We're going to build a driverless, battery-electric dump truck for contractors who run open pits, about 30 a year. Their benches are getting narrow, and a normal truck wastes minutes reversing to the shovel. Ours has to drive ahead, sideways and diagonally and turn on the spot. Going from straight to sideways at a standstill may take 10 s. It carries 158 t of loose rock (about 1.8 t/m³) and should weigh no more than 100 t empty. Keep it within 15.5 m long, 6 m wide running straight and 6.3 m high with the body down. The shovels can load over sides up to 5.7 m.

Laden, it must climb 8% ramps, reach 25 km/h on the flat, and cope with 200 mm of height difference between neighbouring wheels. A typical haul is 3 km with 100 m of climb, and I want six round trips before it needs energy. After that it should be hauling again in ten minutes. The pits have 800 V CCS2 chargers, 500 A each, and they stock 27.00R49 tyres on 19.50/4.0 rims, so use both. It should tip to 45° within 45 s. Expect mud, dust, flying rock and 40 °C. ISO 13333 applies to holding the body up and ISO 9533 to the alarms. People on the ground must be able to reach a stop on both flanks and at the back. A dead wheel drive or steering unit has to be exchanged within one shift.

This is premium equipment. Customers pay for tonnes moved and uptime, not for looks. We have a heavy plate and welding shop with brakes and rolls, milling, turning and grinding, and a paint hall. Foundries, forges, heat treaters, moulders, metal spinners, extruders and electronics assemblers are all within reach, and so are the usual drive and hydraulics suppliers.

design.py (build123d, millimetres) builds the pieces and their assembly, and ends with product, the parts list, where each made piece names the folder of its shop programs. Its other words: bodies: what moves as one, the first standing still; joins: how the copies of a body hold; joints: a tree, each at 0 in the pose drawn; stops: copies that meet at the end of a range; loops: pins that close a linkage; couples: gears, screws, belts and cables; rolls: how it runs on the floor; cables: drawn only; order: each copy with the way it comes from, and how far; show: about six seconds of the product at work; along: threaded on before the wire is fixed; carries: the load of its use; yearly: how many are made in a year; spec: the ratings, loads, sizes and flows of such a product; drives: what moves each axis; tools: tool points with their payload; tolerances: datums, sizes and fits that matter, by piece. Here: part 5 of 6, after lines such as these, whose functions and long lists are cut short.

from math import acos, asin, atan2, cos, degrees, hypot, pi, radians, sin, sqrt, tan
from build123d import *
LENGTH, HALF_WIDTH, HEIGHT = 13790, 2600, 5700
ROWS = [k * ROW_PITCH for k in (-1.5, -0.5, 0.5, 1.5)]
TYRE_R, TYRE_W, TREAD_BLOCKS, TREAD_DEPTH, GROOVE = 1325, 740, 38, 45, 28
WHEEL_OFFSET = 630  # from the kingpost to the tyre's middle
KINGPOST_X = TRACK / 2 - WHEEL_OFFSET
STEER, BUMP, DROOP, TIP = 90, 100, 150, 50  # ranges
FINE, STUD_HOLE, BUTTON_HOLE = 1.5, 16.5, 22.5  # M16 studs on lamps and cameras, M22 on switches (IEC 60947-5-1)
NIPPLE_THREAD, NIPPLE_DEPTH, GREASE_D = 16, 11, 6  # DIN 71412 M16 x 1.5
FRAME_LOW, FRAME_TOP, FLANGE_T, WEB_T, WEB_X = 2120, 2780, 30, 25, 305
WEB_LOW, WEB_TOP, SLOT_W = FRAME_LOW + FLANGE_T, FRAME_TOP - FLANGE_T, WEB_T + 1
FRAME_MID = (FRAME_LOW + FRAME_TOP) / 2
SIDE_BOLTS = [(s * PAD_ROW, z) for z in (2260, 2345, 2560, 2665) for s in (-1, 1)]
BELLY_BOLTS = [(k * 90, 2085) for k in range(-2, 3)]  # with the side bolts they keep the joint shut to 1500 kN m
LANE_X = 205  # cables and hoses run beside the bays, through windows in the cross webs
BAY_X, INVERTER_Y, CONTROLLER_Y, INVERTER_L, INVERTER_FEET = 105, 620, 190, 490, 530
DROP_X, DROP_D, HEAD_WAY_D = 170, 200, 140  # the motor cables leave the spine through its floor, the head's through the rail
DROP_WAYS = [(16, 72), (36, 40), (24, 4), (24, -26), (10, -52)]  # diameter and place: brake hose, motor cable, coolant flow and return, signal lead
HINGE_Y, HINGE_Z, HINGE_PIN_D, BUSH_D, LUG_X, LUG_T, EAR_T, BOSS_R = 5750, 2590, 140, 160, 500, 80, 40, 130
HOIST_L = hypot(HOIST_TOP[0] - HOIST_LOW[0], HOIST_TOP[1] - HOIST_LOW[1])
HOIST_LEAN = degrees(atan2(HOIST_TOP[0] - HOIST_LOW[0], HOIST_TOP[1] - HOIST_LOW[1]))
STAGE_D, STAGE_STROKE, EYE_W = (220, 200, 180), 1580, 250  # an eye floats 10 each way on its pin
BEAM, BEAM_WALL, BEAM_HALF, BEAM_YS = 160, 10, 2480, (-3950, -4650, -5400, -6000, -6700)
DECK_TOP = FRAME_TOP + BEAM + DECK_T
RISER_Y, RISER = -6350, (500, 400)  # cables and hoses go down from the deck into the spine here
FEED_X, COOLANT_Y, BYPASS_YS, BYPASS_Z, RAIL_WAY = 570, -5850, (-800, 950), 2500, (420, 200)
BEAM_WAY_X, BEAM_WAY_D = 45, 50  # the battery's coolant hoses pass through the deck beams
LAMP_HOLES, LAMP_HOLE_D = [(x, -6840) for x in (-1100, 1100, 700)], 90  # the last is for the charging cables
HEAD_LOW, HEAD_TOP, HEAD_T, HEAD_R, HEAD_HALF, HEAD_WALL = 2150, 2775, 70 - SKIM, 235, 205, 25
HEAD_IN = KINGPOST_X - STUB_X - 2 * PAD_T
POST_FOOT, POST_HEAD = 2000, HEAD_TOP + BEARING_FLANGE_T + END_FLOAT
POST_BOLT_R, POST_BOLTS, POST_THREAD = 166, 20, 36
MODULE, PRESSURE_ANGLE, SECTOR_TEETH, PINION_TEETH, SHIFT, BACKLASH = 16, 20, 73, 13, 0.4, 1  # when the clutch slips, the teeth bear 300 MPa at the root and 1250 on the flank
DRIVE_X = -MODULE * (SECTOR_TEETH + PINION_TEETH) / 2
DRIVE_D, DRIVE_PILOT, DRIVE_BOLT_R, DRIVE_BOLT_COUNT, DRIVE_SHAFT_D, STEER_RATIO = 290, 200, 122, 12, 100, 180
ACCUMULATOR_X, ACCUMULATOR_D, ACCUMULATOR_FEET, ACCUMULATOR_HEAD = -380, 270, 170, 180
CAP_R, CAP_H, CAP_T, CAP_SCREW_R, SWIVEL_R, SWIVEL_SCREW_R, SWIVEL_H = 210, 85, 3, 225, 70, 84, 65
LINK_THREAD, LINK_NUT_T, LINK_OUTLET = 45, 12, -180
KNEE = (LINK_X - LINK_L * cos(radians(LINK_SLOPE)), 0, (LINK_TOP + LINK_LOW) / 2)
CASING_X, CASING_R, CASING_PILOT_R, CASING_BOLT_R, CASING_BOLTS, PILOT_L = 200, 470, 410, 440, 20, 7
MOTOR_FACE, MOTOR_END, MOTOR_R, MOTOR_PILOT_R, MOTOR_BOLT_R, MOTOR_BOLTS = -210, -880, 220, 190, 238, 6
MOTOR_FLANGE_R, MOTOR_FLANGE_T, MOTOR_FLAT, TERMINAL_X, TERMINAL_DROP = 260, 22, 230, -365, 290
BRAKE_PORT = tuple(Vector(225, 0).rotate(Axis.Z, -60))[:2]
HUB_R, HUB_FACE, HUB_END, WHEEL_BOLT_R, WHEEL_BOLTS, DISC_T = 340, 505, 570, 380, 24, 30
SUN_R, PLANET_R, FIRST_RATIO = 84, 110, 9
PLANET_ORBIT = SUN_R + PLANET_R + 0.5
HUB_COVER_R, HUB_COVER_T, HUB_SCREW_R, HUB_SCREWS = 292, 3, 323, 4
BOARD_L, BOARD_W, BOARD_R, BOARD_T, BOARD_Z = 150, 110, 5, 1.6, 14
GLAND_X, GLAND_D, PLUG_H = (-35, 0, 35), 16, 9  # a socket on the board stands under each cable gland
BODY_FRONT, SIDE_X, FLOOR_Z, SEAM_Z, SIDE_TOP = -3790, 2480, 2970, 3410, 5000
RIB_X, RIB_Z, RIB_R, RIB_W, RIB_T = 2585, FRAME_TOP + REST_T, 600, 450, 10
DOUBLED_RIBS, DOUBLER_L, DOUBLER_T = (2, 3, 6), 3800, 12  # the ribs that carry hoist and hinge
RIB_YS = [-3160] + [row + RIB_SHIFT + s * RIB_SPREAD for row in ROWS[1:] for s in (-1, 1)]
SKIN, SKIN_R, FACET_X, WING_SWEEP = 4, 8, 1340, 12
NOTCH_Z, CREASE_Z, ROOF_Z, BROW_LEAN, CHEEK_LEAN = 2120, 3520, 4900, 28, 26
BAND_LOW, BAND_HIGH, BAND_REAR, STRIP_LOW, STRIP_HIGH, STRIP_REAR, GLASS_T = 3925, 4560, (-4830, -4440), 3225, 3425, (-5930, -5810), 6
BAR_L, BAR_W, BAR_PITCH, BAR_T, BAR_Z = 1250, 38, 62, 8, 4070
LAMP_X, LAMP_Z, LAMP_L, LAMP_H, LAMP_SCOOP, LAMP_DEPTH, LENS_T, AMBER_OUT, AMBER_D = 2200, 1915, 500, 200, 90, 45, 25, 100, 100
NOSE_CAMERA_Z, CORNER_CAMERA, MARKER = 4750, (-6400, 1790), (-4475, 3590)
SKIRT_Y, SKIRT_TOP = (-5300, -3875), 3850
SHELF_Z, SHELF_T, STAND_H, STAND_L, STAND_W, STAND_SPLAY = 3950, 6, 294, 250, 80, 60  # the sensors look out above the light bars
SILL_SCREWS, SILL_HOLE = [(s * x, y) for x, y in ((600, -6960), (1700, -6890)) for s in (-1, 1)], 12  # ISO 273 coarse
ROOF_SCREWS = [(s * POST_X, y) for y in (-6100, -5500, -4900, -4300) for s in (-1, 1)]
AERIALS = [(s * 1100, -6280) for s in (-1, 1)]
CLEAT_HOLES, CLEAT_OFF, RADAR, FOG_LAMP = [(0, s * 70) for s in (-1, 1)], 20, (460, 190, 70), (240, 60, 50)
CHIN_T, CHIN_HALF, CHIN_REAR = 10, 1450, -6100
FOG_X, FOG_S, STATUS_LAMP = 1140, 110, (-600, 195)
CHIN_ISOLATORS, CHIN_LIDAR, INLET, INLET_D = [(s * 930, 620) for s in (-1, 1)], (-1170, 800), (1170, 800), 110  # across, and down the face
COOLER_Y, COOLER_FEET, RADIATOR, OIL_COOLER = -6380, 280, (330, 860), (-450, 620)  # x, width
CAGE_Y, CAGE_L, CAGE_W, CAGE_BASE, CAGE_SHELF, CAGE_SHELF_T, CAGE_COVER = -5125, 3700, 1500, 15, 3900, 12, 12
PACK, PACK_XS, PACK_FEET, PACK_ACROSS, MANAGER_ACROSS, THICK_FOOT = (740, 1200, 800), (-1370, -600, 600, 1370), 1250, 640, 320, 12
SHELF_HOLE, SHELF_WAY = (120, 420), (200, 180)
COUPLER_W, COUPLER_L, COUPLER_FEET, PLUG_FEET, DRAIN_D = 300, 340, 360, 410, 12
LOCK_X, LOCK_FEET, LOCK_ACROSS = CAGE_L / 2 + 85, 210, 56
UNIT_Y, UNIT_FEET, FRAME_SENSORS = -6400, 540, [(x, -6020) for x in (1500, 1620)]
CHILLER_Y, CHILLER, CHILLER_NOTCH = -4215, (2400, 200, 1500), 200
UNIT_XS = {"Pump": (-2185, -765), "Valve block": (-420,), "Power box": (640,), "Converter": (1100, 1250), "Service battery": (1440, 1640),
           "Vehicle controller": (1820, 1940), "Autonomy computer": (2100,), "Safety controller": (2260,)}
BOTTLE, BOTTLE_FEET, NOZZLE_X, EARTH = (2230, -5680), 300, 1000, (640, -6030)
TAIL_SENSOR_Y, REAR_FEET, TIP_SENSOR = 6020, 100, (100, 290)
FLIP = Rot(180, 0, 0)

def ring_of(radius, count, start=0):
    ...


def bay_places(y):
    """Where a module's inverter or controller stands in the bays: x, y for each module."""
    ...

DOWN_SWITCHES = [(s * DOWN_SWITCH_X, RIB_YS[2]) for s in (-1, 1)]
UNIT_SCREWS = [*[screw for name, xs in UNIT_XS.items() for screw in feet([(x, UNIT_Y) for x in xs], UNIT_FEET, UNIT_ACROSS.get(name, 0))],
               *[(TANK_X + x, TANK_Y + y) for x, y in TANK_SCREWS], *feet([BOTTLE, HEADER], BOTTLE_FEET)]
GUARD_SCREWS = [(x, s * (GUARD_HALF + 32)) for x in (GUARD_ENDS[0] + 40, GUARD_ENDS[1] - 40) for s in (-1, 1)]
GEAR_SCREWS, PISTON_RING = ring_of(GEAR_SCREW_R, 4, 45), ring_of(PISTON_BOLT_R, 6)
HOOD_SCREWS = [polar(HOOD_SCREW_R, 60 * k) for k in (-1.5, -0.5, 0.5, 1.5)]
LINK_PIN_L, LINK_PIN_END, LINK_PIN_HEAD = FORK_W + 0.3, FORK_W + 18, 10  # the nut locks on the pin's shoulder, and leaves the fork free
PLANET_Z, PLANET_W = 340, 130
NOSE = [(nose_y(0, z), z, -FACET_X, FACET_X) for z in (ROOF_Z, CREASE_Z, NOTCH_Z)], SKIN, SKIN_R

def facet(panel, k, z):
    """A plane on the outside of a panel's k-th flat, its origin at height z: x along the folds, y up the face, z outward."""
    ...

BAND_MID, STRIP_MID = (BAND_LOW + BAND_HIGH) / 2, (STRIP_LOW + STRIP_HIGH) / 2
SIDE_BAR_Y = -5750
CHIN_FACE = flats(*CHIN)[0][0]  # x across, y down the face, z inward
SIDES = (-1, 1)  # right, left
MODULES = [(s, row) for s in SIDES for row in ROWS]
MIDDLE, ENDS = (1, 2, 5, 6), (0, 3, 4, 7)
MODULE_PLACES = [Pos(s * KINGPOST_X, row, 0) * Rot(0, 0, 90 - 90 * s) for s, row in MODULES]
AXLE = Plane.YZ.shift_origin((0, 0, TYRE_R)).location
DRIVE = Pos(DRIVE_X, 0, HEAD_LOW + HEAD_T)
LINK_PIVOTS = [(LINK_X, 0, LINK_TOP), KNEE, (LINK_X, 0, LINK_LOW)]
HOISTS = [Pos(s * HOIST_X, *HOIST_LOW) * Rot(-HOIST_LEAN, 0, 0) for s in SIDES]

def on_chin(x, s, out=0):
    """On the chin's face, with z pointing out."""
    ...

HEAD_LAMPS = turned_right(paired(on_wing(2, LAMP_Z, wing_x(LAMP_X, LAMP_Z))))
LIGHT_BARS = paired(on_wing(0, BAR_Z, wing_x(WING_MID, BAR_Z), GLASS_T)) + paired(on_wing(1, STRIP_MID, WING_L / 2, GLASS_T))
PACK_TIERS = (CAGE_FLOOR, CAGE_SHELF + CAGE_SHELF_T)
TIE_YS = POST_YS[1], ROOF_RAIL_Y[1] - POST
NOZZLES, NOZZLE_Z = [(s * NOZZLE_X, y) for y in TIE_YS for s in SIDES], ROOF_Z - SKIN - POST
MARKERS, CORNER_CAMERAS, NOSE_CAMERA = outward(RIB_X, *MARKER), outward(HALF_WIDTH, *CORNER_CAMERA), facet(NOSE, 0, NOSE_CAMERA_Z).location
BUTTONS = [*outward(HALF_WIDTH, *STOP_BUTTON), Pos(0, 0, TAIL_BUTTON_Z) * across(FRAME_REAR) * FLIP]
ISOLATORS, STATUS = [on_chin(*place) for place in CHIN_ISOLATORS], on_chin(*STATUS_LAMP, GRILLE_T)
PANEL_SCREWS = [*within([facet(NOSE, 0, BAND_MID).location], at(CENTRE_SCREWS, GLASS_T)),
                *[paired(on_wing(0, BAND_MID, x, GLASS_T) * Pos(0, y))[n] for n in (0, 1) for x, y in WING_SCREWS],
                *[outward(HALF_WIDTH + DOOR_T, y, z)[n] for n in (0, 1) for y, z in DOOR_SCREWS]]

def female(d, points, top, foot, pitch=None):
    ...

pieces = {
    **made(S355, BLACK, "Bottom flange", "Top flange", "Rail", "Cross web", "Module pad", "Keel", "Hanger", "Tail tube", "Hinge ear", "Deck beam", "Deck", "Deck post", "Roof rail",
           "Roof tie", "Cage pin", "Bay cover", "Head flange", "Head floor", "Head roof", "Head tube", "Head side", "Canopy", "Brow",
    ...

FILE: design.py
pieces["Link pin"]["threads"] = [{"male": True, "d": LINK_THREAD, "pitch": FINE, "from": [0, 0, -LINK_PIN_END], "to": [0, 0, -LINK_PIN_L - 3]},
                                 *female(NIPPLE_THREAD, [(0, 0)], LINK_PIN_HEAD, LINK_PIN_HEAD - NIPPLE_DEPTH, FINE)]

NAMES = [f"{side} {row}" for side in ("right", "left") for row in range(1, len(ROWS) + 1)]
UP, DOWN, FORE, AFT, LEFT, RIGHT = [0, 0, 1], [0, 0, -1], [0, -1, 0], [0, 1, 0], [1, 0, 0], [-1, 0, 0]


def nos(name, *numbers):
    return [f"{name}-{n}" for n in numbers]


def run(name, count, first=1):
    return nos(name, *range(first, first + count))


def ones(*names):
    return [f"{name}-1" for name in names]


def twos(*names):
    return [copy for name in names for copy in run(name, 2)]


PER_MODULE = {"Head side": 2, "Module bolt": len(SIDE_BOLTS + BELLY_BOLTS), "Module dowel": 2, "Kingpost bush": 2, "Cap screw": 4, "Swivel screw": 2, "Accumulator screw": 2, "Drive bolt": DRIVE_BOLT_COUNT,
              "Strut screw": POST_BOLTS, "Gland screw": POST_BOLTS, "Gland ring": 2, "Gear screw": len(GEAR_SCREWS), "Hood screw": len(HOOD_SCREWS), "Guard screw": len(GUARD_SCREWS), "Piston screw": len(PISTON_RING), "Guide band": 2,
              "Link lug": 2, "Steering stop": 2, "Torque link": 2, "Link sleeve": 6, "Link pin": 3, "Link nut": 3, "Link nipple": 3, "Hub cone": 2, "Hub cup": 2, "Planet": 3, "Casing bolt": CASING_BOLTS, "Motor bearing": 2,
              "Motor screw": MOTOR_BOLTS, "Hub screw": HUB_SCREWS, "Wheel bolt": WHEEL_BOLTS, "Board screw": 4, "Lid screw": 4, "Cable gland": len(GLAND_X)}
ONLY_ON = {"Parking brake": MIDDLE, "Deep hub cover": MIDDLE, "Low hub cover": ENDS}


def of(k, *names):
    """Module k's copies of these pieces."""
    found = []
    for name in names:
        holders, count = ONLY_ON.get(name, range(len(MODULES))), PER_MODULE.get(name, 1)
        found += run(name, count, holders.index(k) * count + 1) if k in holders else []
    return found


def spot(place, x=0, y=0, z=0):
    return [round(v, 3) for v in (place * Pos(x, y, z)).position]


def join(how, firsts, seconds):
    return [[a, b, how] for a in firsts for b in seconds]


def pair_up(how, firsts, seconds):
    return [[a, b, how] for a, b in zip(firsts, seconds)]


def put(copies, way=None, travel=100):
    return {"put": copies, "from": way, "travel": travel} if way else {"put": copies}


def by_path(copies, *moves):
    return {"put": copies, "path": list(moves)}


def from_sides(copies, travel=100):
    """The right copies come from the right, then the left ones from the left."""
    half = len(copies) // 2
    return [put(copies[:half], RIGHT, travel), put(copies[half:], LEFT, travel)]


def from_within(copies, travel, *moves):
    """The same from inside, after coming in along the moves."""
    half = len(copies) // 2
    return [by_path(side, [s * travel, 0, 0], *moves) for side, s in ((copies[:half], 1), (copies[half:], -1))]


def group(name, steps, way, travel):
    return [{"group": name, "steps": steps}, put(["@" + name], way, travel)]


def hinge(name, on, point, axis, **more):
    return {"name": name, "type": "hinge", "on": on, "moves": name, "at": point, "axis": axis, **more}


def slide(name, on, point, axis, low, high):
    return {"name": name, "type": "slide", "on": on, "moves": name, "at": point, "axis": axis, "range": [low, high]}


# ---------------------------------------------------------------- what moves, and what drives it
bodies, joints, loops, couples, stops, drives = {"frame": ones("Bottom flange")}, [], [], [], [], []
GEARBOX_PARTS = "Gear casing", "Gear hub", "Hub cone", "Hub cup", "Face seal", "Planet", "Planet carrier", "Sun shaft", "Service brake", "Parking brake"
MOTOR_PARTS = "Motor housing", "Motor stator", "Motor rotor", "Motor bearing", "Resolver"
SLEW_PARTS = "Steering gearbox", "Steering clutch", "Steering shaft", "Steering sun", "Steering stator", "Steering rotor", "Steering brake"
WHEEL_PARTS = "Rim", "Tyre", "Side ring", "Lock ring"

for k, (name, place) in enumerate(zip(NAMES, MODULE_PLACES)):
    steer, ride, wheel, rotor, carrier, upper, lower, pinion, steer_rotor = (
        f"{name} {body}" for body in ("steer", "ride", "wheel", "wheel rotor", "carrier", "upper link", "lower link", "pinion", "steer rotor"))
    links, sleeves, axle = of(k, "Torque link"), of(k, "Link sleeve"), spot(place * AXLE, z=WHEEL_OFFSET)
    pins = list(zip(of(k, "Link pin"), of(k, "Link nut"), of(k, "Link nipple")))
    bodies |= {
        steer: of(k, "Kingpost", "Strut lid", "Strut screw", "Swivel shaft", "Bearing spacer", "Kingpost seal", "Sector gear", "Gear screw", "Link lug", "Gland", "Gland screw", "Guide bush",
                  "Rod seal", "Rod wiper", "Gland ring", "Gear hood", "Hood screw", "Steering stop") + [*pins[0]],
        ride: of(k, "Knuckle", "Strut rod", "Piston", "Piston screw", "Sensor magnet", "Guide band", "Rod seat", "Rod washer", "Rod screw", "Gear casing", "Hub cone", "Face seal", "Service brake",
                 "Parking brake", "Casing bolt", "Motor housing", "Motor stator", "Motor bearing", "Resolver", "Motor screw") + sleeves[4:],
        wheel: of(k, *WHEEL_PARTS, "Gear hub", "Hub cup", "Low hub cover", "Deep hub cover", "Hub screw", "Wheel bolt"),
        rotor: of(k, "Motor rotor", "Sun shaft"), carrier: of(k, "Planet carrier"),
        upper: [links[0], *sleeves[:2], *pins[1]], lower: [links[1], *sleeves[2:4], *pins[2]],
        pinion: of(k, "Pinion", "Steering shaft", "Pinion washer", "Pinion screw"), steer_rotor: of(k, "Steering rotor", "Steering sun")}
    joints += [hinge(steer, "frame", spot(place, z=HEAD_LOW), UP, range=[-STEER, STEER]), slide(ride, steer, spot(place, z=POST_FOOT), UP, -DROOP, BUMP),
               hinge(wheel, ride, axle, LEFT), hinge(rotor, ride, spot(place * AXLE), LEFT), hinge(carrier, ride, spot(place * AXLE, z=PLANET_Z), LEFT),
               hinge(upper, steer, spot(place, *LINK_PIVOTS[0]), AFT), hinge(lower, upper, spot(place, *KNEE), AFT),
               hinge(pinion, "frame", spot(place * DRIVE), UP), hinge(steer_rotor, "frame", spot(place * DRIVE, z=450), UP)]
    loops.append({"between": [lower, ride], "at": spot(place, *LINK_PIVOTS[2]), "axis": AFT})
    couples += [{"follows": pinion, "drive": steer, "ratio": -SECTOR_TEETH / PINION_TEETH, "between": of(k, "Pinion", "Sector gear")},
                {"follows": steer_rotor, "drive": pinion, "ratio": STEER_RATIO, "between": of(k, "Steering sun", "Steering shaft"), "unit": True},
                {"follows": carrier, "drive": f"{name} planet 1", "ratio": -PLANET_R / SUN_R, "between": of(k, "Planet carrier") + of(k, "Planet")[:1], "unit": True},
                {"follows": rotor, "drive": carrier, "ratio": FIRST_RATIO, "between": of(k, "Sun shaft", "Planet carrier"), "unit": True}]
    for n, (copy, (x, y)) in enumerate(zip(of(k, "Planet"), ring_of(PLANET_ORBIT, 3)), 1):
        bodies[f"{name} planet {n}"] = [copy]
        joints.append(hinge(f"{name} planet {n}", ride, spot(place * AXLE, x, y, PLANET_Z + PLANET_W / 2), LEFT))
        couples.append({"follows": f"{name} planet {n}", "drive": wheel, "ratio": (SUN_R + 2 * PLANET_R) / PLANET_R, "between": [copy, *of(k, "Gear hub")], "unit": True})
    stops += [{"joint": ride, "at": -DROOP, "between": of(k, "Piston", "Kingpost")}, {"joint": ride, "at": BUMP, "between": of(k, "Knuckle", "Gland")}]
    stops += [{"joint": steer, "at": s * STEER, "between": [copy, *of(k, "Head floor")]} for s, copy in zip(SIDES, of(k, "Steering stop"))]
    drives += [{"joint": steer, "by": of(k, "Steering stator", "Steering rotor"), "rated": 60_000, "peak": 95_000, "speed": 15, "brake": True},
               {"joint": ride, "by": of(k, "Kingpost", "Strut rod"), "rated": 450_000, "peak": 720_000, "speed": 20, "brake": True},  # 73 and 117 bar on the rod; the shut valves are its brake
               {"joint": wheel, "by": of(k, "Motor stator", "Motor rotor"), "rated": 58_000, "peak": 100_000, "speed": 348, "brake": True}]  # they pull 13 and 23% of the laden weight

bodies["tip"] = [*ones("Floor", "Tail cap", "Front wall", "Brow", "Canopy", "Canopy lip", "Ramp", "Tail plate", "Middle lug"), "Hoist pin-2", *run("Pin screw", 3, 10),
                 *twos("Bilge", "Body side", "Belt", "Belt end", "Top rail", "Tail post", "Tail rim", "Wall rib", "Canopy side", "Cheek edge", "Cheek crown", "Hinge lug", "Hinge bush", "Tip sensor",
                       "Hoist lug", "Ramp gusset", "Post cap", "Tail tab"),
                 *run("Rib web", 16), *run("Rib cap", 7), *run("Rib doubler", 3), *run("Diaphragm", 28), *run("Upper post", 8), *run("Side hook", 4), *run("Canopy rib", 5), *run("Canopy cheek", 4), *run("Wear strip", 16)]
joints.append(hinge("tip", "frame", [0, HINGE_Y, HINGE_Z], RIGHT, range=[0, TIP]))
# Both cylinders together at 220 and 250 bar, with the body down; a full load asks 192 bar there, and under 210 where the second and third stage start. One cylinder is named
drives.append({"joint": "tip", "by": ones("Hoist barrel", "Hoist rod"), "rated": 9_200_000, "peak": 10_400_000, "speed": 1.35, "brake": True})
HOIST_WAY = [0, sin(radians(HOIST_LEAN)), cos(radians(HOIST_LEAN))]
for n, (side, place) in enumerate(zip(("right", "left"), HOISTS), 1):
    chain = [f"{side} {stage}" for stage in ("hoist", "first stage", "second stage", "hoist rod")]
    bodies |= {body: nos(piece, n) for body, piece in zip(chain, ("Hoist barrel", "First stage", "Second stage", "Hoist rod"))}
    joints += [hinge(chain[0], "frame", spot(place), LEFT), *[slide(body, on, spot(place, z=HOIST_L - 300), HOIST_WAY, 0, STAGE_STROKE) for on, body in zip(chain, chain[1:])]]
    loops.append({"between": [chain[-1], "tip"], "at": spot(place, z=HOIST_L), "axis": LEFT})

# ---------------------------------------------------------------- welds, glue and press fits
FLANGES, RAILS, WEBS, BEAMS = ones("Bottom flange", "Top flange"), twos("Rail"), run("Cross web", 8), run("Deck beam", len(BEAM_YS))
RIB_WEBS, SHELL, CAGE_LEGS = run("Rib web", 16), ones("Nose", "Left wing", "Right wing") + twos("Housing side"), run("Cage post", 6)
HOIST_LUGS = twos("Hoist lug") + ones("Middle lug")
*LAMP_FIXINGS, RADAR_FIXING, FOG_FIXING = nos("Lamp cleat", 1, 2), nos("Lamp cleat", 3, 4), nos("Lamp cleat", 5, 6), run("Lamp cleat", 4, 7)
joins = [
    *join("weld", FLANGES + WEBS, RAILS), *join("weld", FLANGES, WEBS + run("Module pad", 8) + ones("Keel")), *join("weld", ones("Keel"), WEBS[3:5]),
    *join("weld", FLANGES[:1], twos("Hanger")), *join("weld", ones("Tail tube"), RAILS + run("Hinge ear", 4)), *join("weld", ones("Top flange", "Deck"), BEAMS),
    *join("weld", FLANGES + WEBS[3:5], twos("Rail doubler")), *pair_up("weld", RAILS, twos("Rail doubler")),
    *join("weld", FLANGES[:1], ones("Tail panel")), *pair_up("weld", RAILS + twos("Hinge ear"), twos("Ear stay") * 2),
    *join("weld", BEAMS[-1:], twos("Chin stay")), *pair_up("weld", twos("Chin stay"), twos("Stay foot")),
    *join("weld", ones("Deck"), run("Deck post", 4) + ones("Housing back") + run("Skirt web", 4) + twos("Cage pin", "Lock pad")),
    *join("weld", twos("Roof rail"), twos("Roof tie") + ones("Housing back")), *join("glue", ones("Top flange"), run("Body pad", 14)),
    *join("weld", ones("Floor"), twos("Bilge", "Hinge lug") + RIB_WEBS + ones("Front wall", "Ramp", "Tail plate") + run("Wear strip", 16) + HOIST_LUGS),
    *join("weld", twos("Bilge"), RIB_WEBS + ones("Tail plate", "Ramp")), *join("weld", ones("Floor", "Ramp"), twos("Ramp gusset")),
    *join("weld", twos("Bilge", "Body side"), ones("Front wall")), *join("weld", ones("Ramp"), ones("Tail plate")),
    *pair_up("weld", RIB_WEBS[::2], run("Rib cap", 7) + ones("Tail cap")), *pair_up("weld", RIB_WEBS[1::2], run("Rib cap", 7) + ones("Tail cap")),
    *[[doubler, rib, "weld"] for doubler, k in zip(run("Rib doubler", 3), DOUBLED_RIBS) for rib in nos("Rib cap", k + 1) + RIB_WEBS[2 * k:2 * k + 2]],
    *[weld for k in range(len(RIB_YS)) for weld in join("weld", RIB_WEBS[2 * k:2 * k + 2], run("Diaphragm", 4, 4 * k + 1))], *join("weld", RIB_WEBS[14:15], twos("Tail tab")),
    *join("weld", ones("Tail tube"), twos("Tube cap")), *pair_up("weld", BEAMS * 2, run("Beam cap", 10)), *pair_up("weld", twos("Roof rail"), twos("Rail cap")),
    *join("weld", RIB_WEBS[5:7], HOIST_LUGS), *join("weld", RIB_WEBS[13:15], twos("Hinge lug")), *pair_up("press", twos("Hinge lug"), twos("Hinge bush")),
    *join("weld", ones("Front wall"), twos("Wall rib") + ones("Brow")), *join("weld", ones("Brow", "Canopy"), run("Canopy rib", 5)),
    *join("weld", ones("Canopy", "Canopy lip"), twos("Canopy side")), *join("weld", ones("Canopy"), ones("Canopy lip")),
    *join("weld", SHELL[:1], SHELL[1:3]), *pair_up("weld", SHELL[2:0:-1], SHELL[3:]), *join("weld", SHELL, ones("Sill", "Sensor shelf")), *join("weld", SHELL[3:], ones("Roof")),
    *join("weld", ones("Sensor shelf"), run("Sensor stand", 5)), *join("glue", ones("Nose"), ones("Centre strip")), *join("weld", ones("Nose"), RADAR_FIXING), *join("weld", ones("Chin"), FOG_FIXING),
    *join("weld", ones("Chin", "Chin top"), twos("Chin side")), *join("weld", ones("Chin"), ones("Chin top")), *join("glue", ones("Rock cover"), ones("Hatch flap")),
    *pair_up("clamp", nos("Suction hose", 1, 1, 2, 2), run("Suction clip", 4)),
    *join("weld", ones("Cage base", "Rock cover"), CAGE_LEGS), *join("weld", ones("Cage shelf"), run("Cage rail", 4) + run("Cage tie", 3)),
    *pair_up("weld", CAGE_LEGS[:4] * 2, run("Cage rail", 8)), *pair_up("weld", CAGE_LEGS[2:] * 2, run("Cage rail", 8)),
    *pair_up("weld", CAGE_LEGS[::2] * 2, run("Cage tie", 6)), *pair_up("weld", CAGE_LEGS[1::2] * 2, run("Cage tie", 6)),
    *join("weld", ones("Tank base", "Tank shell"), twos("Tank side")), *join("weld", ones("Tank shell"), ones("Tank base", "Filter ring") + twos("Suction stub")),
    *pair_up("glue", run("Controller box", 8), run("Lid gasket", 8)),
    *join("press", FLANGES[:1], run("Cable transit", 8))]  # a transit's own screws swell it in its hole
for n, wing in ((1, "Right wing-1"), (2, "Left wing-1")):
    one = lambda *names: [f"{name}-{n}" for name in names]
    joins += [*join("weld", one("Roof rail"), run("Deck post", 2, 2 * n - 1)), *join("weld", one("Skirt", "Skirt cap"), nos("Skirt web", n, n + 2)),
              *join("weld", one("Body side"), one("Bilge", "Belt", "Top rail", "Tail rim", "Canopy cheek") + run("Upper post", 4, 4 * n - 3) + nos("Side hook", n, n + 2)),
              *join("weld", one("Belt"), one("Belt end")), *join("weld", one("Tail rim", "Post cap"), one("Tail post")), *join("weld", one("Canopy cheek"), one("Canopy side") + ones("Brow")),
              *join("weld", nos("Canopy cheek", n, n + 2), one("Cheek edge", "Cheek crown")),
              *join("weld", [wing], LAMP_FIXINGS[n - 1]), *pair_up("glue", [wing, *one("Housing side", "Side door")], one("Wing strip", "Side window", "Side strip")),
              *pair_up("glue", one("Wing window", "Wing strip", "Side window"), nos("Light bar", n, n + 2) + one("Side light"))]
for k in range(len(MODULES)):
    links, sleeves, pins = of(k, "Torque link"), of(k, "Link sleeve"), of(k, "Link pin")
    joins += [*join("weld", of(k, "Module pad"), run("Cross web", 2, 2 * (k % len(ROWS)) + 1)), *join("press", of(k, "Module pad"), of(k, "Module dowel")),
              *join("weld", of(k, "Head floor", "Head roof"), of(k, "Head tube", "Head side", "Head flange")), *join("weld", of(k, "Head side"), of(k, "Head tube", "Head flange")),
              *pair_up("press", of(k, "Head floor", "Head roof"), of(k, "Kingpost bush")), *join("press", of(k, "Bearing spacer"), of(k, "Kingpost seal")),
              *join("press", of(k, "Gland"), of(k, "Rod seal", "Rod wiper")), *join("press", of(k, "Kingpost"), of(k, "Guide bush")), *join("glue", of(k, "Piston"), of(k, "Sensor magnet")),
              *join("weld", of(k, "Sector gear"), of(k, "Link lug", "Steering stop")),
              *join("press", of(k, "Knuckle"), of(k, "Strut rod")), *pair_up("press", of(k, "Link lug")[:1] + links, pins),
              *pair_up("press", (links + of(k, "Knuckle")) * 2, sleeves[::2] + sleeves[1::2])]


# ---------------------------------------------------------------- order of assembly
def under_bridge(k):
    """In through the hatch, over the inverter and down."""
    return [0, 0, 400], [0, (INVERTER_Y - CONTROLLER_Y) * SIDES[k % 2], 0], [0, 0, 300]


def controller_steps(k):
    lid = group(f"{NAMES[k]} lid", [put(of(k, "Controller lid")), put(of(k, "Cable gland"), UP, 20)], UP, 30)
    box = [put(of(k, "Controller box")), put(of(k, "Controller board"), UP, 50), put(of(k, "Board screw"), UP, 50), put(of(k, "Lid gasket"), UP, 20), *lid, put(of(k, "Lid screw"), UP, 20)]
    return [{"group": f"{NAMES[k]} controller", "steps": box}, by_path([f"@{NAMES[k]} controller"], *under_bridge(k)), by_path(run("Bay screw", 2, 17 + 2 * k), *under_bridge(k))]


def module_steps(k):
    """A corner module is built on the bench, and bolted to its pad from the side."""
    s, name = MODULES[k][0], NAMES[k]
    out, inboard, pin_way, nut_way = [s, 0, 0], [-s, 0, 0], [0, -s, 0], [0, s, 0]
    links, sleeves, pins, bushes, rings, bands, bolts = (of(k, piece) for piece in ("Torque link", "Link sleeve", "Link pin", "Kingpost bush", "Gland ring", "Guide band", "Module bolt"))
    sleeved = lambda copy, n: [put(copy), put([sleeves[2 * n]], pin_way, 120), put([sleeves[2 * n + 1]], nut_way, 120)]
    rod = [put(of(k, "Strut rod")), put(of(k, "Piston"), UP, 50), put(of(k, "Piston screw"), UP, 150), put(of(k, "Sensor magnet"), UP, 20), put(bands[:1], out, 160), put(bands[1:], inboard, 160)]
    gland = [put(of(k, "Gland")), put(of(k, "Rod seal"), UP, 40), put(of(k, "Rod wiper"), DOWN, 20)]
    gear = [put(of(k, "Sector gear")), put(of(k, "Link lug"), DOWN), put(of(k, "Steering stop"), out)]
    strut = [put(of(k, "Kingpost")), *group(f"{name} rod", rod, UP, 1400), put(of(k, "Guide bush"), DOWN, 700), put(rings[:1], DOWN, 600), *group(f"{name} gland", gland, DOWN, 600),
             put(of(k, "Gland screw"), DOWN, 70), *group(f"{name} gear", gear, UP, 930), put(of(k, "Gear screw"), DOWN, 60),
             put(of(k, "Bearing spacer"), UP, 700), put(of(k, "Kingpost seal"), UP, 700), put(of(k, "Gear hood"), UP, 50), put(of(k, "Hood screw"), DOWN, 150)]
    lid = [put(of(k, "Strut lid")), put(rings[1:], DOWN, 20), put(of(k, "Swivel", "Swivel shaft"), UP, 380)]
    drive = [put(of(k, *GEARBOX_PARTS)), put(of(k, "Low hub cover", "Deep hub cover"), out, 320), put(of(k, "Hub screw"), out, 30)]
    module = [
        put(of(k, "Head floor")), put(of(k, "Head tube"), UP), put(of(k, "Head side"), UP, 520), put(of(k, "Head roof"), UP), put(of(k, "Head flange"), inboard),
        put(bushes[:1], DOWN), put(bushes[1:], UP), put(of(k, *SLEW_PARTS), UP, 780), put(of(k, "Drive bolt"), DOWN, 110), *group(f"{name} strut", strut, DOWN, 850),
        *group(f"{name} strut lid", lid, UP, 350), put(of(k, "Strut screw"), UP), put(of(k, "Kingpost cap"), UP, 160), put(of(k, "Cap screw"), UP), put(of(k, "Swivel screw"), UP, 80),
        put(of(k, "Pinion"), DOWN, 130), put(of(k, "Pinion washer"), DOWN, 40), put(of(k, "Pinion screw"), DOWN, 70),
        put(of(k, "Pinion guard"), DOWN, 170), put(of(k, "Guard screw"), DOWN, 30), put(of(k, "Accumulator"), UP, 650), put(of(k, "Accumulator screw"), UP, 150),
        *group(f"{name} knuckle", [*sleeved(of(k, "Knuckle"), 2), put(of(k, "Rod seat"), UP, 450)], DOWN, 450), by_path(of(k, "Rod washer"), [0, 0, -20], [s * 400, 0, 0]), put(of(k, "Rod screw"), DOWN, 500),
        {"group": f"{name} upper link", "steps": sleeved(links[:1], 0)}, by_path([f"@{name} upper link"], [0, 0, -60], [-s * 700, 0, 0]), put(pins[:1], pin_way, 450),
        *group(f"{name} lower link", sleeved(links[1:], 1), DOWN, 400), put(pins[1:], pin_way, 450), put(of(k, "Link nut"), nut_way, 30), put(of(k, "Link nipple"), pin_way, 20), put(of(k, "Lubricator"), DOWN, 150),
        *group(f"{name} drive", drive, out, 650), put(of(k, "Casing bolt"), out, 100), put(of(k, *MOTOR_PARTS), inboard, 750), put(of(k, "Motor screw"), inboard, 60)]
    side, belly = bolts[:len(SIDE_BOLTS)], bolts[len(SIDE_BOLTS):]
    dowels = [by_path([copy], [s * 130, 0, 0], [0, end * s * 300, 0]) for end, copy in zip(SIDES, of(k, "Module dowel"))]
    return [*group(f"{name} module", module, out, 100), by_path(side[::2], [s * 120, 0, 0], [0, -s * 300, 0]), by_path(side[1::2], [s * 120, 0, 0], [0, s * 300, 0]),
            by_path(belly, [-s * 120, 0, 0], [0, 0, -300]), *dowels, put(of(k, *WHEEL_PARTS), out, 700), put(of(k, "Wheel bolt"), out, 450)]


def normal(place):
    return [round(v, 5) for v in Plane(place).z_dir]


def on_faces(copies, places):
    return [put([copy], normal(place), 30) for copy, place in zip(copies, places)]


def bolted(units, cleats, way):
    """From inside: the cleats, the units between them, and two screws in each cleat."""
    first = int(cleats[0].rpartition("-")[2])
    return [put(cleats, way, 20), put(units, way, 30), put(run("Lamp screw", 2 * len(cleats), 2 * first - 1), way, 20)]


BROW_WAY, CHIN_WAY, INTO_CHIN = normal(facet(NOSE, 0, BAND_MID).location), normal(on_chin(0, 0)), normal(CHIN_FACE.location)

frame_steps = [
    put(FLANGES[:1]), put(RAILS, UP), put(WEBS, UP, 620), put(ones("Keel"), UP, 2200), put(ones("Tail tube"), LEFT, 1020), put(FLANGES[1:], UP), *from_sides(twos("Rail doubler"), 200), *from_sides(run("Module pad", 8)),
    put(twos("Hanger") + ones("Tail panel"), DOWN), *from_sides(twos("Ear stay"), 200), *from_sides(nos("Hinge ear", 1, 2), 220), *from_sides(nos("Hinge ear", 3, 4)), *from_sides(twos("Tube cap")),
    put(BEAMS, UP), *from_sides(run("Beam cap", 10)), put(twos("Chin stay"), DOWN), put(twos("Stay foot"), DOWN), put(ones("Deck"), UP), put(twos("Cage pin", "Lock pad"), UP, 30),
    put(run("Deck post", 4) + run("Skirt web", 4), UP), put(twos("Skirt"), UP, 900), *from_sides(twos("Skirt cap"), 300), put(twos("Roof rail"), UP), put(twos("Rail cap"), FORE),
    put(twos("Roof tie"), UP, 120), put(ones("Housing back"), AFT, 300), put(run("Body pad", 14), UP), put(run("Cable transit", 8), DOWN), put(run("Deck grommet", 3), DOWN, 30),
    *from_sides(run("Rail grommet", 8), 300), *from_within(twos("Skirt grommet"), 30, [0, 0, 1500]), *from_sides(twos("Marker lamp"), 30), *from_within(twos("Stud nut"), 25, [0, 0, 1500]),
    put(twos("Down switch", "Frame sensor"), UP, 60), put(run("Fire nozzle", 4), DOWN, 20), put(nos("Stop button", 3), AFT, 60), put(nos("Switch nut", 3), FORE, 100),
    put(nos("Horn", 2), AFT, 30), put(nos("Horn nut", 2), FORE, 100), *from_sides(twos("Lock pin"), 250), *from_sides(run("Pin screw", 2, 13), 50)]
tank_steps = [put(ones("Tank base")), put(twos("Tank side"), UP), put(ones("Tank shell"), UP, 1000), *from_sides(twos("Suction stub")), put(ones("Filter ring"), UP),
              put(ones("Tank filter"), UP, 520), put(twos("Filter screw"), UP, 100), *from_sides(twos("Suction hose")), *from_sides(run("Suction clip", 4), 160)]
unit_steps = [
    put(run("Inverter", 8), UP, 700), *[step for k in range(len(MODULES)) for step in controller_steps(k)], put(run("Bay screw", 16), UP, 700), put(twos("Bay cover"), UP),
    put(run("Cover screw", 12), UP, 30), put(ones("Tail sensor"), UP, 500), put(twos("Tail screw"), UP, 500),
    by_path(ones("Deck coupler"), [0, 0, -12], [2700, 0, 0]), put(twos("Coupler screw"), UP, 30),
    by_path(ones("Chiller"), [0, 0, 100], [0, -400, 0], [0, 0, 2200]), by_path(run("Chiller screw", 4), [0, 0, 300], [0, -500, 0], [0, 0, 2200]),
    {"group": "oil tank", "steps": tank_steps}, by_path(["@oil tank"], [0, 0, 100], [0, -1500, 0]), *from_sides(twos("Pump")),
    put(twos("Converter", "Service battery", "Vehicle controller") + ones("Valve block", "Power box", "Autonomy computer", "Safety controller", "Fire bottle", "Header tank"), UP),
    by_path(run("Unit screw", len(UNIT_SCREWS)) + ones("Earth screw"), [0, 0, 1100], [0, -2000, 0])]
PAST_POST = [0, 0, 30], [600, 0, 0], [0, 1300, 0]
cage_steps = [
    put(ones("Cage base")), put(CAGE_LEGS, UP), put(run("Cage rail", 4), UP, 1100), put(run("Cage tie", 3), UP, 1100), put(ones("Cage shelf"), UP, 1000),
    put(run("Cage rail", 4, 5), UP, 120), put(run("Cage tie", 3, 4), UP, 120), put(ones("Rock cover"), UP),
    by_path(ones("Cage coupler", "Battery manager"), *PAST_POST), by_path(twos("Cage screw"), [0, 0, 260], *PAST_POST[1:]), by_path(run("Cage screw", 4, 3), [0, 0, 760], *PAST_POST[1:]),
    put(run("Battery pack", 8), AFT, 1500), *[by_path(run("Pack screw", 32)[n::2], [0, 0, 30], [0, s * 300, 0]) for n, s in enumerate(SIDES)]]
housing_steps = [
    put(ones("Sill")), put(ones("Nose"), FORE), put(ones("Right wing", "Left wing"), FORE), *group("sensor shelf", [put(ones("Sensor shelf")), put(run("Sensor stand", 5), UP)], AFT, 100),
    *from_sides(twos("Housing side")), put(ones("Roof"), UP),
    by_path(run("Lidar", 3) + twos("Camera"), [0, 0, 10], [0, 3000, 0]), by_path(nos("Sensor screw", 1, 2, 7, 8, 9, 10), [0, 0, 30], [0, 3000, 0]),
    *[by_path(run("Sensor screw", 2, first), [0, 0, 30], [-s * 300, 0, 0], [0, 3000, 0]) for s, first in zip(SIDES, (3, 5))], *bolted(ones("Radar"), RADAR_FIXING, AFT),
    *[step for n, place in enumerate(HEAD_LAMPS, 1) for step in bolted(nos("Head lamp", n) + nos("Amber lens", n), LAMP_FIXINGS[n - 1], normal(place * FLIP))],
    put(ones("Centre window", "Nose camera"), BROW_WAY, 30), put(ones("Centre strip"), FORE), *on_faces(twos("Wing window", "Wing strip"), LIGHT_BARS),
    *on_faces(run("Light bar", 4), LIGHT_BARS), *from_sides(twos("Side window")), *from_sides(twos("Side door")), *from_sides(twos("Side strip")), *from_sides(twos("Side light")),
    *[put(run("Panel screw", count, first), normal(PANEL_SCREWS[first - 1]), 20) for count, first in ((8, 1), (4, 9), (4, 13), (6, 17), (6, 23))],
    *from_sides(twos("Corner camera")), *from_sides(twos("Stop button")), put(twos("Aerial"), UP, 30), *from_within(nos("Stud nut", 3, 4), 25, [0, 0, -400]), *from_within(twos("Switch nut"), 60, [0, 0, -400]),
    by_path(nos("Stud nut", 5), [-25 * v for v in BROW_WAY], [0, 3000, 0]), by_path(nos("Stud nut", 6, 7), [0, 0, -25], [0, 3000, 0])]
chin_steps = [
    put(ones("Chin top")), put(twos("Chin side"), DOWN), put(ones("Chin"), FORE), by_path(ones("Radiator", "Oil cooler"), [0, 0, -5], [0, 900, 0]),
    *[by_path(run("Cooler screw", 8)[n::2], [0, 0, -150], [0, s * 900, 0]) for n, s in enumerate(SIDES)], by_path(run("Chin grommet", 3), [0, 0, -30], [-200, 0, 0], [0, 200, 0]),
    *bolted(twos("Fog lamp"), FOG_FIXING, INTO_CHIN), put(twos("Isolator") + ones("Chin lidar", "Charging inlet"), CHIN_WAY, 140), put(run("Inlet screw", 4), CHIN_WAY, 60),
    by_path(nos("Switch nut", 4, 5) + nos("Stud nut", 8), [60 * v for v in INTO_CHIN], [0, 900, 0]), by_path(ones("Horn"), [0, 0, -250], [0, -600, 0]), put(ones("Horn nut"), UP, 30)]
grille_steps = [put(ones("Grille")), put(ones("Status lamp"), CHIN_WAY, 30), put(nos("Stud nut", 9), INTO_CHIN, 30)]
body_steps = [
    put(ones("Floor")), put(RIB_WEBS, DOWN, 1000), put(run("Diaphragm", 28), DOWN, 160), put(run("Rib doubler", 3), DOWN), put(run("Rib cap", 7) + ones("Tail cap"), DOWN, 1100), put(twos("Hinge lug") + HOIST_LUGS, DOWN, 320),
    put(twos("Bilge"), UP, 950), put(twos("Body side"), UP, 500), put(twos("Ramp gusset"), UP, 450), put(ones("Ramp") + run("Wear strip", 16), UP, 450), put(ones("Tail plate"), AFT),
    *from_sides(twos("Belt"), 130), *from_sides(run("Upper post", 8), 130), *from_sides(twos("Top rail"), 130), *from_sides(twos("Tail rim"), 130), *from_sides(twos("Tail post")),
    put(twos("Post cap"), UP), *from_sides(twos("Tail tab")), *from_sides(nos("Side hook", 1, 3, 2, 4), 130),
    put(ones("Front wall"), FORE), put(twos("Wall rib", "Belt end"), FORE), put(ones("Brow"), FORE), put(run("Canopy rib", 5), UP), put(ones("Canopy"), FORE, 1600), put(ones("Canopy lip"), FORE, 140),
    *from_sides(twos("Canopy side")), *from_sides(nos("Canopy cheek", 1, 2), 130), *from_sides(twos("Cheek edge"), 130), *from_sides(twos("Cheek crown"), 130), *from_sides(nos("Canopy cheek", 3, 4)),
    *from_within(twos("Hinge bush"), 100), *from_sides(twos("Tip sensor"), 30)]
order = [
    *frame_steps, *unit_steps, put(twos("Hoist barrel", "First stage", "Second stage", "Hoist rod"), UP, 2200), put(ones("Hoist pin"), LEFT, 700), put(run("Pin screw", 3, 7), LEFT, 50),
    *[step for k in range(len(MODULES)) for step in module_steps(k)],
    *group("battery", cage_steps, UP, 2000), *[by_path([lock], [0, 0, 200], [s * 30, 0, 0], [0, 0, 800], [s * 900, 0, 0]) for s, lock in zip(SIDES, twos("Battery lock"))],
    *[by_path(run("Lock screw", 4, first), [0, 0, 1000], [s * 900, 0, 0]) for s, first in zip(SIDES, (1, 5))],
    {"group": "front housing", "steps": housing_steps}, by_path(["@front housing"], [0, 0, 30], [0, -3500, 0]), put(run("Roof screw", len(ROOF_SCREWS)) + ones("Hatch flap"), UP, 30),
    by_path(run("Sill screw", len(SILL_SCREWS)), [0, 0, -300], [0, 500, 0], [0, 0, -1200]),
    {"group": "chin guard", "steps": chin_steps}, by_path(["@chin guard"], [0, 0, -20], [0, 400, 0], [0, 0, -700]),
    put(run("Chin bolt", 4), DOWN, 1400), by_path(run("Chin bolt", 2, 5), [0, 0, -60], [0, 400, 0]), by_path(run("Chin bolt", 4, 7), [0, 0, -60], [0, 800, 0]),
    *group("grille", grille_steps, CHIN_WAY, 30), put(run("Grille screw", 6), CHIN_WAY, 30),
    *group("dump body", body_steps, UP, 500), put(twos("Hinge shim"), AFT, 400), *from_sides(twos("Hinge pin"), 200), put(["Hoist pin-2"], LEFT, 700), *from_sides(run("Pin screw", 6), 50), put(run("Pin screw", 3, 10), LEFT, 50),
    *from_sides(twos("Hinge nipple"), 20)]


def all_modules(joint, values):
    return {f"{name} {joint}": value for name, value in zip(NAMES, values)}


SPIN = [round(degrees(atan2(row, KINGPOST_X)) * s) for s, row in MODULES]
show = [{"move": {"roll": 3000}, "seconds": 1},
        {"move": all_modules("steer", [STEER] * 8), "seconds": 1},
        {"move": all_modules("steer", SPIN), "seconds": 1},
        {"move": all_modules("steer", [0] * 8) | all_modules("ride", [BUMP * (k in MIDDLE) for k in range(8)]), "seconds": 0.7},
        {"move": all_modules("ride", [0] * 8), "seconds": 0.3},
        {"move": {"tip": TIP}, "seconds": 1.5},
        {"move": {"tip": 0}, "seconds": 1}]


# ---------------------------------------------------------------- cables and hoses
# 800 V, 4500 A: eight packs > battery manager (contactors, fuses) > coupler > power box (contactors, branch fuses, insulation monitor), on four cables a pole. From there a pair
#   of shielded 120 mm2 cables to each inverter (270 A, 500 A peak with steering), and a two-core cable to each pump (150 A), each converter, the chiller and the radiator (30 A):
#   4400 A with every drive at its peak. The charging inlet (500 A) has contactors of its own in the power box. Shields and the coupler's first pin bond every case to the
#   power box, and that is earthed on the deck by a screw of its own. The motors are the retarder: charging ends at 90%, which leaves room for a laden descent of 250 m.
# 24 V, 2 x 250 A: converters and service batteries > the power box's fuse panel, behind the two isolators. From there one lead (supply, return, dual CAN and stop line) to each
#   corner controller (5 A) and, through the coupler's signal pins, to the battery manager; and leads to the computers, the valve block, the oil cooler, the lamps and the tail unit.
#   The safety controller sounds the two horns, the tail's through the tail unit.
#   The interlock pins part first and open the battery's contactors. A sense lead brings each pack's cell voltages and temperatures to the manager.
# Each module: the inverter drives the wheel motor (450 A peak) and the steering motor (2 x 25 A, with its brake and resolver in one hybrid cable), and reads the wheel's resolver.
#   The corner controller commands the inverter by CAN, enables it, switches the levelling valves, and reads the two steering encoders, the strut's stroke and its pressure.
#   The vehicle controllers keep neighbouring tyres apart: rows 2 and 3 steer toward each other by 10 degrees at most. The hanging loops run in one spiral guard
# Oil, 480 l/min at 250 bar: tank > two pumps > valve block > hoist cylinders, levelling valves (a feed and a return each), brakes and battery clamps > filter > tank;
#   a side flow passes the oil cooler. The body comes down by its weight when a pilot hose to each cylinder opens its load-holding valve. Brakes and clamps shut by spring when the oil is let off.
# Coolant: radiator with its pump > inverter > wheel motor, and back the same way; the header tank feeds the pump's inlet.
#   Chiller > coupler > the manager's manifold > the packs, two by two, and back.
# Lidars, cameras, radar and aerials hang on the autonomy computer; the inclinometers of body and frame on the vehicle controllers.
# Stop: three buttons (the tail's through the tail unit) and the radio stop feed both channels of the safety controller, which takes the inverters' enable away, drops the brake valves
#   and opens the contactors. It allows travel only while both down switches see the body, and releases the fire bottle when the detector line beside its hoses gets hot.
# Plugs and hose fittings belong to the bought units, and the leads end on their cases
ORANGE, SLEEVED, SIGNAL, WATER = "#e8661a rubber", "black rubber", "dark grey rubber", "#1d3f73 rubber"
DECK_UNITS = {"Pump": 800, "Valve block": 420, "Power box": 800, "Converter": 380, "Service battery": 260, "Vehicle controller": 240, "Autonomy computer": 360, "Safety controller": 240}
BOX_X, VALVE_X, COMPUTER_X, SAFETY_X = (UNIT_XS[name][0] for name in ("Power box", "Valve block", "Autonomy computer", "Safety controller"))
BOX_IN, BOX_OUT, UNIT_FRONT, UNIT_BACK, LOOM_Y, HIGH_LOOM = BOX_X - 380, BOX_X + 380, UNIT_Y - 250, UNIT_Y + 250, -6790, (-6200, 4400)
TIER, LAYER, RISER_IN, EDGE_X = 70, 32, 100, LANE_X + 89  # each row has a tier of two layers; the leads to the tail run along the rail
cables = []


def unit_top(name):
    return DECK_TOP + DECK_UNITS[name]


def lay(d, finish, *corners, ends_on="frame", rides=1):
    """A cable along straights between corners, each rounded to 3.5 diameters; its last straights belong to the body that it ends on."""
    points = [Vector(corner) for corner in corners]
    ways = [(b - a).normalized() for a, b in zip(points, points[1:])]
    through = [(points[0], ways[0])]
    for point, before, after in zip(points[1:], ways, ways[1:]):
        back = 3.5 * d * tan(radians(before.get_angle(after) / 2))
        through += [(point - before * back, before), (point + after * back, after)] if back > 1 else []
    through.append((points[-1], ways[-1]))
    cables.append({"d": d, "finish": finish, "through": [[ends_on if k >= len(through) - 2 * rides else "frame", [round(v, 1) for v in point], [round(v, 3) for v in way]]
                                                         for k, (point, way) in enumerate(through)]})


def spine(s, x, z, start, end):
    """From a riser into a lane beside the bays; it passes the hoist outside the rail, and runs on two tiers lower."""
    out, low = s * (x + 150), z - 2 * TIER
    round_hoist = [(s * x, -1260, z), (s * x, -1060, low), (s * x, -970, low), (out, -680, low), (out, 830, low), (s * x, 1120, low)]
    return [(s * (x - RISER_IN), start, z), (s * x, start + 250, z), *(round_hoist if end > 0 else [])]


def from_box(s, x, y):
    z = 3300 - 1.1 * s * (x - RISER_IN)
    return [(BOX_IN, y, z), (s * (x - RISER_IN), y, z)]


def from_valves(s, x, y):
    foot, high = VALVE_X - 80 - s * 25, unit_top("Valve block") + 220 + s * 60
    return [(foot, y, unit_top("Valve block")), (foot, y, high), (s * (x - RISER_IN), y, high)]


def loom(x0, z, x1):
    """Out of a unit's front, and across behind the nose."""
    return [(x0, UNIT_FRONT, z), (x0, LOOM_Y, z), (x1, LOOM_Y, z)]


def high_loom(x):
    """From the autonomy computer to above the sensor shelf."""
    y, z = HIGH_LOOM
    return [(COMPUTER_X, y, unit_top("Autonomy computer")), (COMPUTER_X, y, z), (x, y, z)]


def below_deck(x0, s, z):
    x, y = LAMP_HOLES[s > 0]
    return [(x0, UNIT_FRONT, 3060), (x0, y, 3060), (x, y, 3060), (x, y, z)]


def behind(place, depth):
    """Into the back of a unit in a panel."""
    return [spot(place, z=-depth - out) for out in (90, 0)]


for k, (name, (s, row)) in enumerate(zip(NAMES, MODULES)):
    level, place = k % len(ROWS), MODULE_PLACES[k]
    lane, riser, toward = FRAME_MID + TIER * level, RISER_Y - 140 + 80 * level, 1 if level % 2 else -1
    z, plug, coolant = FRAME_MID + TIER * (level % 2), WEB_LOW + BOARD_Z + BOARD_T + PLUG_H, COOLANT_Y - 60 + 40 * level
    inverter, controller = bay_places(INVERTER_Y)[k][1], bay_places(CONTROLLER_Y)[k][1]
    front, near, far = (inverter + end * INVERTER_L / 2 for end in (-1, toward, -toward))
    into_inverter = lambda x, z, port, height: [(s * x, front - 400, z), (s * port, front - 90, height), (s * port, front, height)]
    on_head = lambda x, y, z: (s * (KINGPOST_X + x), row + y, z)
    riser_x, valves_x = 27 - HEAD_IN, ACCUMULATOR_X - ACCUMULATOR_HEAD / 2
    over_head = lambda y, z, side, high: [on_head(riser_x, y, z), *[on_head(x, y, high) for x, y in ((riser_x, y), (DRIVE_X - 70, side * 135), (DRIVE_X + 70, side * 135), (valves_x - 60, side * 90), (valves_x, side * 90))]]
    to_wheel = lambda y: [(s * DROP_X, row + y, 1350), on_head(-950, y, 820), on_head(TERMINAL_X, y, 820)]
    supply, command, sensors = (s * (BAY_X + x) for x in reversed(GLAND_X))
    for x, port in ((LANE_X + 13, 60), (LANE_X + 39, 88)):  # plus and minus
        lay(24, ORANGE, *from_box(s, x, riser), *spine(s, x, lane + LAYER, riser, row), *into_inverter(x, z + LAYER, port, 2455))
    for x, port in ((LANE_X + 15, 110), (LANE_X + 44, 142)):  # flow and return
        lay(28, WATER, (RADIATOR[0] - 300 + s * (x - 150), COOLER_Y + 100, 2075), (s * (x - RISER_IN), coolant, 2075), *spine(s, x, lane, coolant, row), *into_inverter(x, z, port, 2415))
    x = LANE_X + 58
    lay(10, SIGNAL, *from_box(s, x, riser + 58), *spine(s, x, lane + LAYER, riser + 58, controller), (s * x, controller, z + LAYER), (supply, controller, z + LAYER), (supply, controller, plug))
    lay(10, SIGNAL, (command, controller, plug), (command, controller, 2300), (command, far, 2300))
    lay(10, SIGNAL, (sensors, controller, plug), (sensors, controller, 2350), (s * 210, controller, 2350), (s * 210, near, 2350), (s * 210, row + 30, 2410), *over_head(30, 2410, 1, 2850))
    lay(10, SIGNAL, on_head(valves_x + ACCUMULATOR_HEAD, 45, 2893), on_head(-sqrt(SWIVEL_R ** 2 - 45 ** 2), 45, 2893))
    lay(56, SLEEVED, on_head(valves_x + ACCUMULATOR_HEAD, 0, 2893), on_head(-SWIVEL_R, 0, 2893))
    for x, up, start, y, high in ((LANE_X + 84, 0, riser, -46, 2850), (LANE_X + 74, LAYER, riser + 20, -28, 2875)):  # the levelling valves' feed and return
        lay(16, SLEEVED, *from_valves(s, x, start), *spine(s, x, lane + up, start, row), (s * x, row - 300, z + up), (s * x, row - 120, FRAME_MID + up), (s * x, row - 18, FRAME_MID + up),
            *over_head(y, FRAME_MID + up, -1, high))
    lay(18, ORANGE, (s * 30, near, 2410), (s * 155, near + toward * 300, 2410), (s * 155, row, 2410), on_head(riser_x, 0, 2410), on_head(riser_x, 0, 2864), on_head(DRIVE_X - 110, 0, 2864))
    (d, y), *motor_ways = DROP_WAYS
    x, (port_y, port_z) = LANE_X + 67, BRAKE_PORT
    into_drum = [spot(place, *point) for point in ((-150, 0, 820), (0, 0, 820), (0, 0, TYRE_R + port_z), (80, port_y, TYRE_R + port_z), (CASING_X - PILOT_L, port_y, TYRE_R + port_z))]
    lay(d, SLEEVED, *from_valves(s, x, riser + 40), *spine(s, x, lane, riser + 40, row), (s * x, row + toward * y, z), (s * DROP_X, row + toward * y, 2250), *to_wheel(toward * y), *into_drum,
        ends_on=f"{name} ride", rides=len(into_drum))
    for (d, y), height in zip(motor_ways, (2385, 2350, 2322, 2298)):
        lay(d, SLEEVED, (s * DROP_X, near, height), (s * DROP_X, row + toward * y, height), *to_wheel(toward * y), on_head(TERMINAL_X, toward * y, TYRE_R - TERMINAL_DROP), ends_on=f"{name} ride")

cage = lambda x, y, z: (x, CAGE_Y + y, z)
PACK_LINES = [(30, ORANGE, -20, 120, 402, 3500, 4200), (30, ORANGE, 20, 120, 438, 3500, 4240), (20, WATER, -120, 160, 350, 3650, 4050), (20, WATER, 120, 160, 374, 3650, 4080),
              (8, SIGNAL, 200, 80, 350, 3560, 4100)]  # size, sheath, place on the upper tier; the lower tier's x and y through the shelf, and its heights below and above

def under_deck(d, finish, apart):
    """From the deck's coupler into the power box's floor."""
    x, y = FEED_X + apart, CAGE_Y + apart
    lay(d, finish, (COUPLER_W / 2, y, 2870), (x, y, 2870), (x, y, 2560), (x, RISER_Y, 2560), (x, RISER_Y, DECK_TOP))


for s, side, hoist in zip(SIDES, ("right", "left"), HOISTS):
    inner, outer = (s * (x - PACK[0] / 2) for x in PACK_XS[2:])
    plug_end, way_y = COUPLER_L / 2 + 10, SHELF_HOLE[1]
    for d, finish, y_upper, x, y, below, above in PACK_LINES:
        for tier in PACK_TIERS:
            lay(d, finish, cage(outer, 2 * y_upper, tier + 600), cage(inner + s * PACK[0], 2 * y_upper, tier + 600))
        lay(d, finish, cage(inner, y_upper, 4400), cage(s * 200, y_upper, 4400))
        lay(d, finish, cage(inner, y, below), cage(s * x, y, below), cage(s * x, y, above), cage(s * x, 250, above))
    for x in (18, 54, 90, 126):
        lay(32, ORANGE, *[cage(s * (x + 55), y, z) for y, z in ((-250, 4200), (-way_y, 4200), (-way_y, 3500))], cage(s * x, -way_y, 3080), cage(s * x, -plug_end, 3080))
        under_deck(32, ORANGE, s * x)
    lay(42, WATER, cage(s * 100, plug_end, 3080), cage(s * 100, 482, 3080), cage(s * 185, 482, 3600), cage(s * 185, 482, 4400), cage(s * 150, 250, 4400))
    lay(42, WATER, *[(s * BEAM_WAY_X, y, z) for y, z in ((CHILLER_Y, DECK_TOP + CHILLER_NOTCH), (CHILLER_Y, FRAME_TOP + BEAM / 2), (CAGE_Y + COUPLER_L / 2, FRAME_TOP + BEAM / 2))])
    foot, y, high = VALVE_X - 80 + 30 * s, RISER_Y + 160, unit_top("Valve block") + 375 + 25 * s
    lay(42, SLEEVED, (foot, y, unit_top("Valve block")), (foot, y, high), (s * 60, y, high), (s * 60, y, 2290), (s * 240, -5970, 2290), (s * 240, -150, 2290), (s * 200, -150, 1500),
        spot(hoist, s * 35, -155, 340), ends_on=f"{side} hoist")
    y = RISER_Y - 180
    lay(10, SLEEVED, (foot, y, unit_top("Valve block")), (foot, y, high), (s * 20, y, high), (s * 20, y, 2325), (s * 245, -6250, 2325), (s * 245, -115, 2325), (s * 150, -115, 1500),
        spot(hoist, -s * 30, -155, 340), ends_on=f"{side} hoist")
    tip_y, tip_z, y, z = HINGE_Y + TIP_SENSOR[0], HINGE_Z + TIP_SENSOR[1], RISER_Y + 180, FRAME_MID + 3 * TIER + LAYER
    controller_x, (x_frame, y_frame), (x_down, y_down) = UNIT_XS["Vehicle controller"][s > 0], FRAME_SENSORS[s > 0], DOWN_SWITCHES[s > 0]
    lay(8, SIGNAL, (controller_x, UNIT_BACK, 3020), (controller_x, -6090, 3020), (s * 60, -6090, 3020), (s * (EDGE_X - RISER_IN), y, 3020), *spine(s, EDGE_X, z, y, tip_y),
        (s * EDGE_X, tip_y, z - 2 * TIER), (s * EDGE_X, tip_y, tip_z), (s * (LUG_X - 50), tip_y, tip_z), ends_on="tip")
    lay(8, SIGNAL, (controller_x, UNIT_BACK, 3080), (controller_x, -6080, 3080), (x_frame, y_frame, 3080), (x_frame, y_frame, DECK_TOP + 50))
    lay(6, SIGNAL, (SAFETY_X, UNIT_BACK, 3040), (SAFETY_X, -6080, 3040), (s * 20, -6080, 3040), (s * 150, y, 3040), *spine(s, 250, z + 19, y, y_down), (s * 250, y_down - 150, z + 19),
        (x_down, y_down, z), (x_down, y_down, WEB_TOP - 15))
    for bar in LIGHT_BARS[s > 0::2]:
        end = spot(bar)
        way = [(BOX_X, HIGH_LOOM[0], unit_top("Power box")), (BOX_X, *HIGH_LOOM), (s * 2200, *HIGH_LOOM), (s * 2200, HIGH_LOOM[0] - 330, 4100)] if end[2] > SHELF_Z else loom(BOX_X, 3400, end[0])
        lay(6, SIGNAL, *way, *behind(bar, 0))
    lay(6, SIGNAL, (BOX_X, HIGH_LOOM[0], unit_top("Power box")), (BOX_X, *HIGH_LOOM), (s * 2300, *HIGH_LOOM), (s * 2300, SIDE_BAR_Y, BAR_Z), (s * (HALF_WIDTH + GLASS_T), SIDE_BAR_Y, BAR_Z))
    lay(6, SIGNAL, (BOX_X, HIGH_LOOM[0], unit_top("Power box")), (BOX_X, *HIGH_LOOM), (s * 2200, *HIGH_LOOM), (s * 2200, sum(SKIRT_Y) / 2, HIGH_LOOM[1]), (s * 2200, sum(SKIRT_Y) / 2, MARKER[1]),
        (s * (SIDE_X + 40), sum(SKIRT_Y) / 2, MARKER[1]), (s * (SIDE_X + 40), *MARKER), (s * (RIB_X - 20), *MARKER))
    past_stay = lambda z: (s * 1450, LAMP_HOLES[0][1], z)
    lay(8, SIGNAL, *below_deck(BOX_X, s, 2500), past_stay(2500), (s * LAMP_X, -6600, 2500), *behind(HEAD_LAMPS[s > 0], SKIN + 110))
    for source, z, unit, depth in ((COMPUTER_X, 2450, CORNER_CAMERAS[s > 0], 20), (SAFETY_X, 2420, BUTTONS[s > 0], 50)):
        x, y, _ = spot(unit, z=-depth - 90)
        lay(8, SIGNAL, *below_deck(source, s, z), past_stay(z), (x, y, z), *behind(unit, depth))
    lay(6, SIGNAL, *below_deck(BOX_X, s, 2030), spot(CHIN_FACE.location, s * FOG_X, FOG_S, CHIN_T + FOG_LAMP[2]))
    lay(8, SIGNAL, *below_deck(BOX_X, s, 2050), *behind(ISOLATORS[s > 0], 50))
    x, width = (OIL_COOLER, RADIATOR)[s > 0]
    lay(12, (SIGNAL, ORANGE)[s > 0], *below_deck(BOX_X, s, 2020), (s * 1000, COOLER_Y - 50, 2020), (x + s * width / 2, COOLER_Y - 50, 2020))
    x, y = LAMP_HOLES[2]
    lay(25, ORANGE, *[(x + 14 * s, y, z) for y, z in ((UNIT_FRONT, 3200), (y, 3200), (y, 1980))], *[spot(on_chin(*INLET), 14 * s, 0, z) for z in (-330, -120)])
    x, y = AERIALS[s > 0]
    lay(6, SIGNAL, *high_loom(x), (x, y, 4700), (x, y, ROOF_Z - 20))
    lay(10, SLEEVED, (VALVE_X, UNIT_Y + 240, 3030), (VALVE_X, -5920, 3030), (s * 1882, -5920, 3030), (s * 1882, CAGE_Y - 200, 3030), (s * LOCK_X, CAGE_Y - 75, 3030))

x, z = BOTTLE[0] - 130, NOZZLE_Z - 26
for y, start, round_post in ((TIE_YS[0], BOTTLE[1] - 8, [(x, TIE_YS[0] - 80, z), (NOZZLE_X + 300, TIE_YS[0] - 80, z), (NOZZLE_X + 100, TIE_YS[0], z)]), (TIE_YS[1], BOTTLE[1] + 8, [(x, TIE_YS[1], z)])):
    lay(12, "red rubber", (BOTTLE[0] - 24, start, DECK_TOP + 800), (x, start, DECK_TOP + 800), (x, start, z), *round_post, (NOZZLE_X + 11, y, z))
    lay(12, "red rubber", (NOZZLE_X - 11, y, z), (11 - NOZZLE_X, y, z))
lay(6, SIGNAL, (SAFETY_X, -6200, unit_top("Safety controller")), (SAFETY_X, -6200, DECK_TOP + 800), (BOTTLE[0], BOTTLE[1] - 25, DECK_TOP + 800))
under_deck(12, SIGNAL, 152)
lay(12, SIGNAL, *[cage(70, y, z) for y, z in ((COUPLER_L / 2 + 10, 3120), (482, 3120), (482, 4500), (250, 4500))])
lay(18, ORANGE, *[(x, y, 3300) for x, y in ((BOX_OUT - 50, UNIT_BACK), (BOX_OUT - 50, -5915), (1878, -5915), (1878, CHILLER_Y), (CHILLER[0] / 2, CHILLER_Y))])
far_pump, near_pump = UNIT_XS["Pump"]
lay(25, ORANGE, *[(x, UNIT_Y + 60, z) for x, z in ((BOX_X, unit_top("Power box")), (BOX_X, 3852), (near_pump, 3852), (near_pump, unit_top("Pump")))])
lay(25, ORANGE, *[(x, y, 3470) for x, y in ((BOX_X - 200, UNIT_FRONT), (BOX_X - 200, -6860), (far_pump, -6860), (far_pump, UNIT_Y - 180))])
lay(38, SLEEVED, *[(x, UNIT_Y - 190, z) for x, z in ((near_pump + 150, DECK_TOP + 240), (near_pump + 150, 3560), (VALVE_X + 70, 3560), (VALVE_X + 70, unit_top("Valve block")))])
lay(38, SLEEVED, *[(x, y, 3110) for x, y in ((far_pump + 100, UNIT_Y - 240), (far_pump + 100, -6900), (VALVE_X - 70, -6900), (VALVE_X - 70, UNIT_Y - 240))])
for n, (name, x) in enumerate((name, x) for name in ("Converter", "Converter", "Service battery", "Vehicle controller", "Autonomy computer", "Safety controller") for x in UNIT_XS[name]):
    lay(22 if 2 <= n < 6 else 14, ORANGE if n < 2 else SIGNAL, (BOX_OUT, UNIT_FRONT + 30 + 40 * n, 3420), (x, UNIT_FRONT + 30 + 40 * n, 3420), (x, UNIT_FRONT + 30 + 40 * n, unit_top(name)))
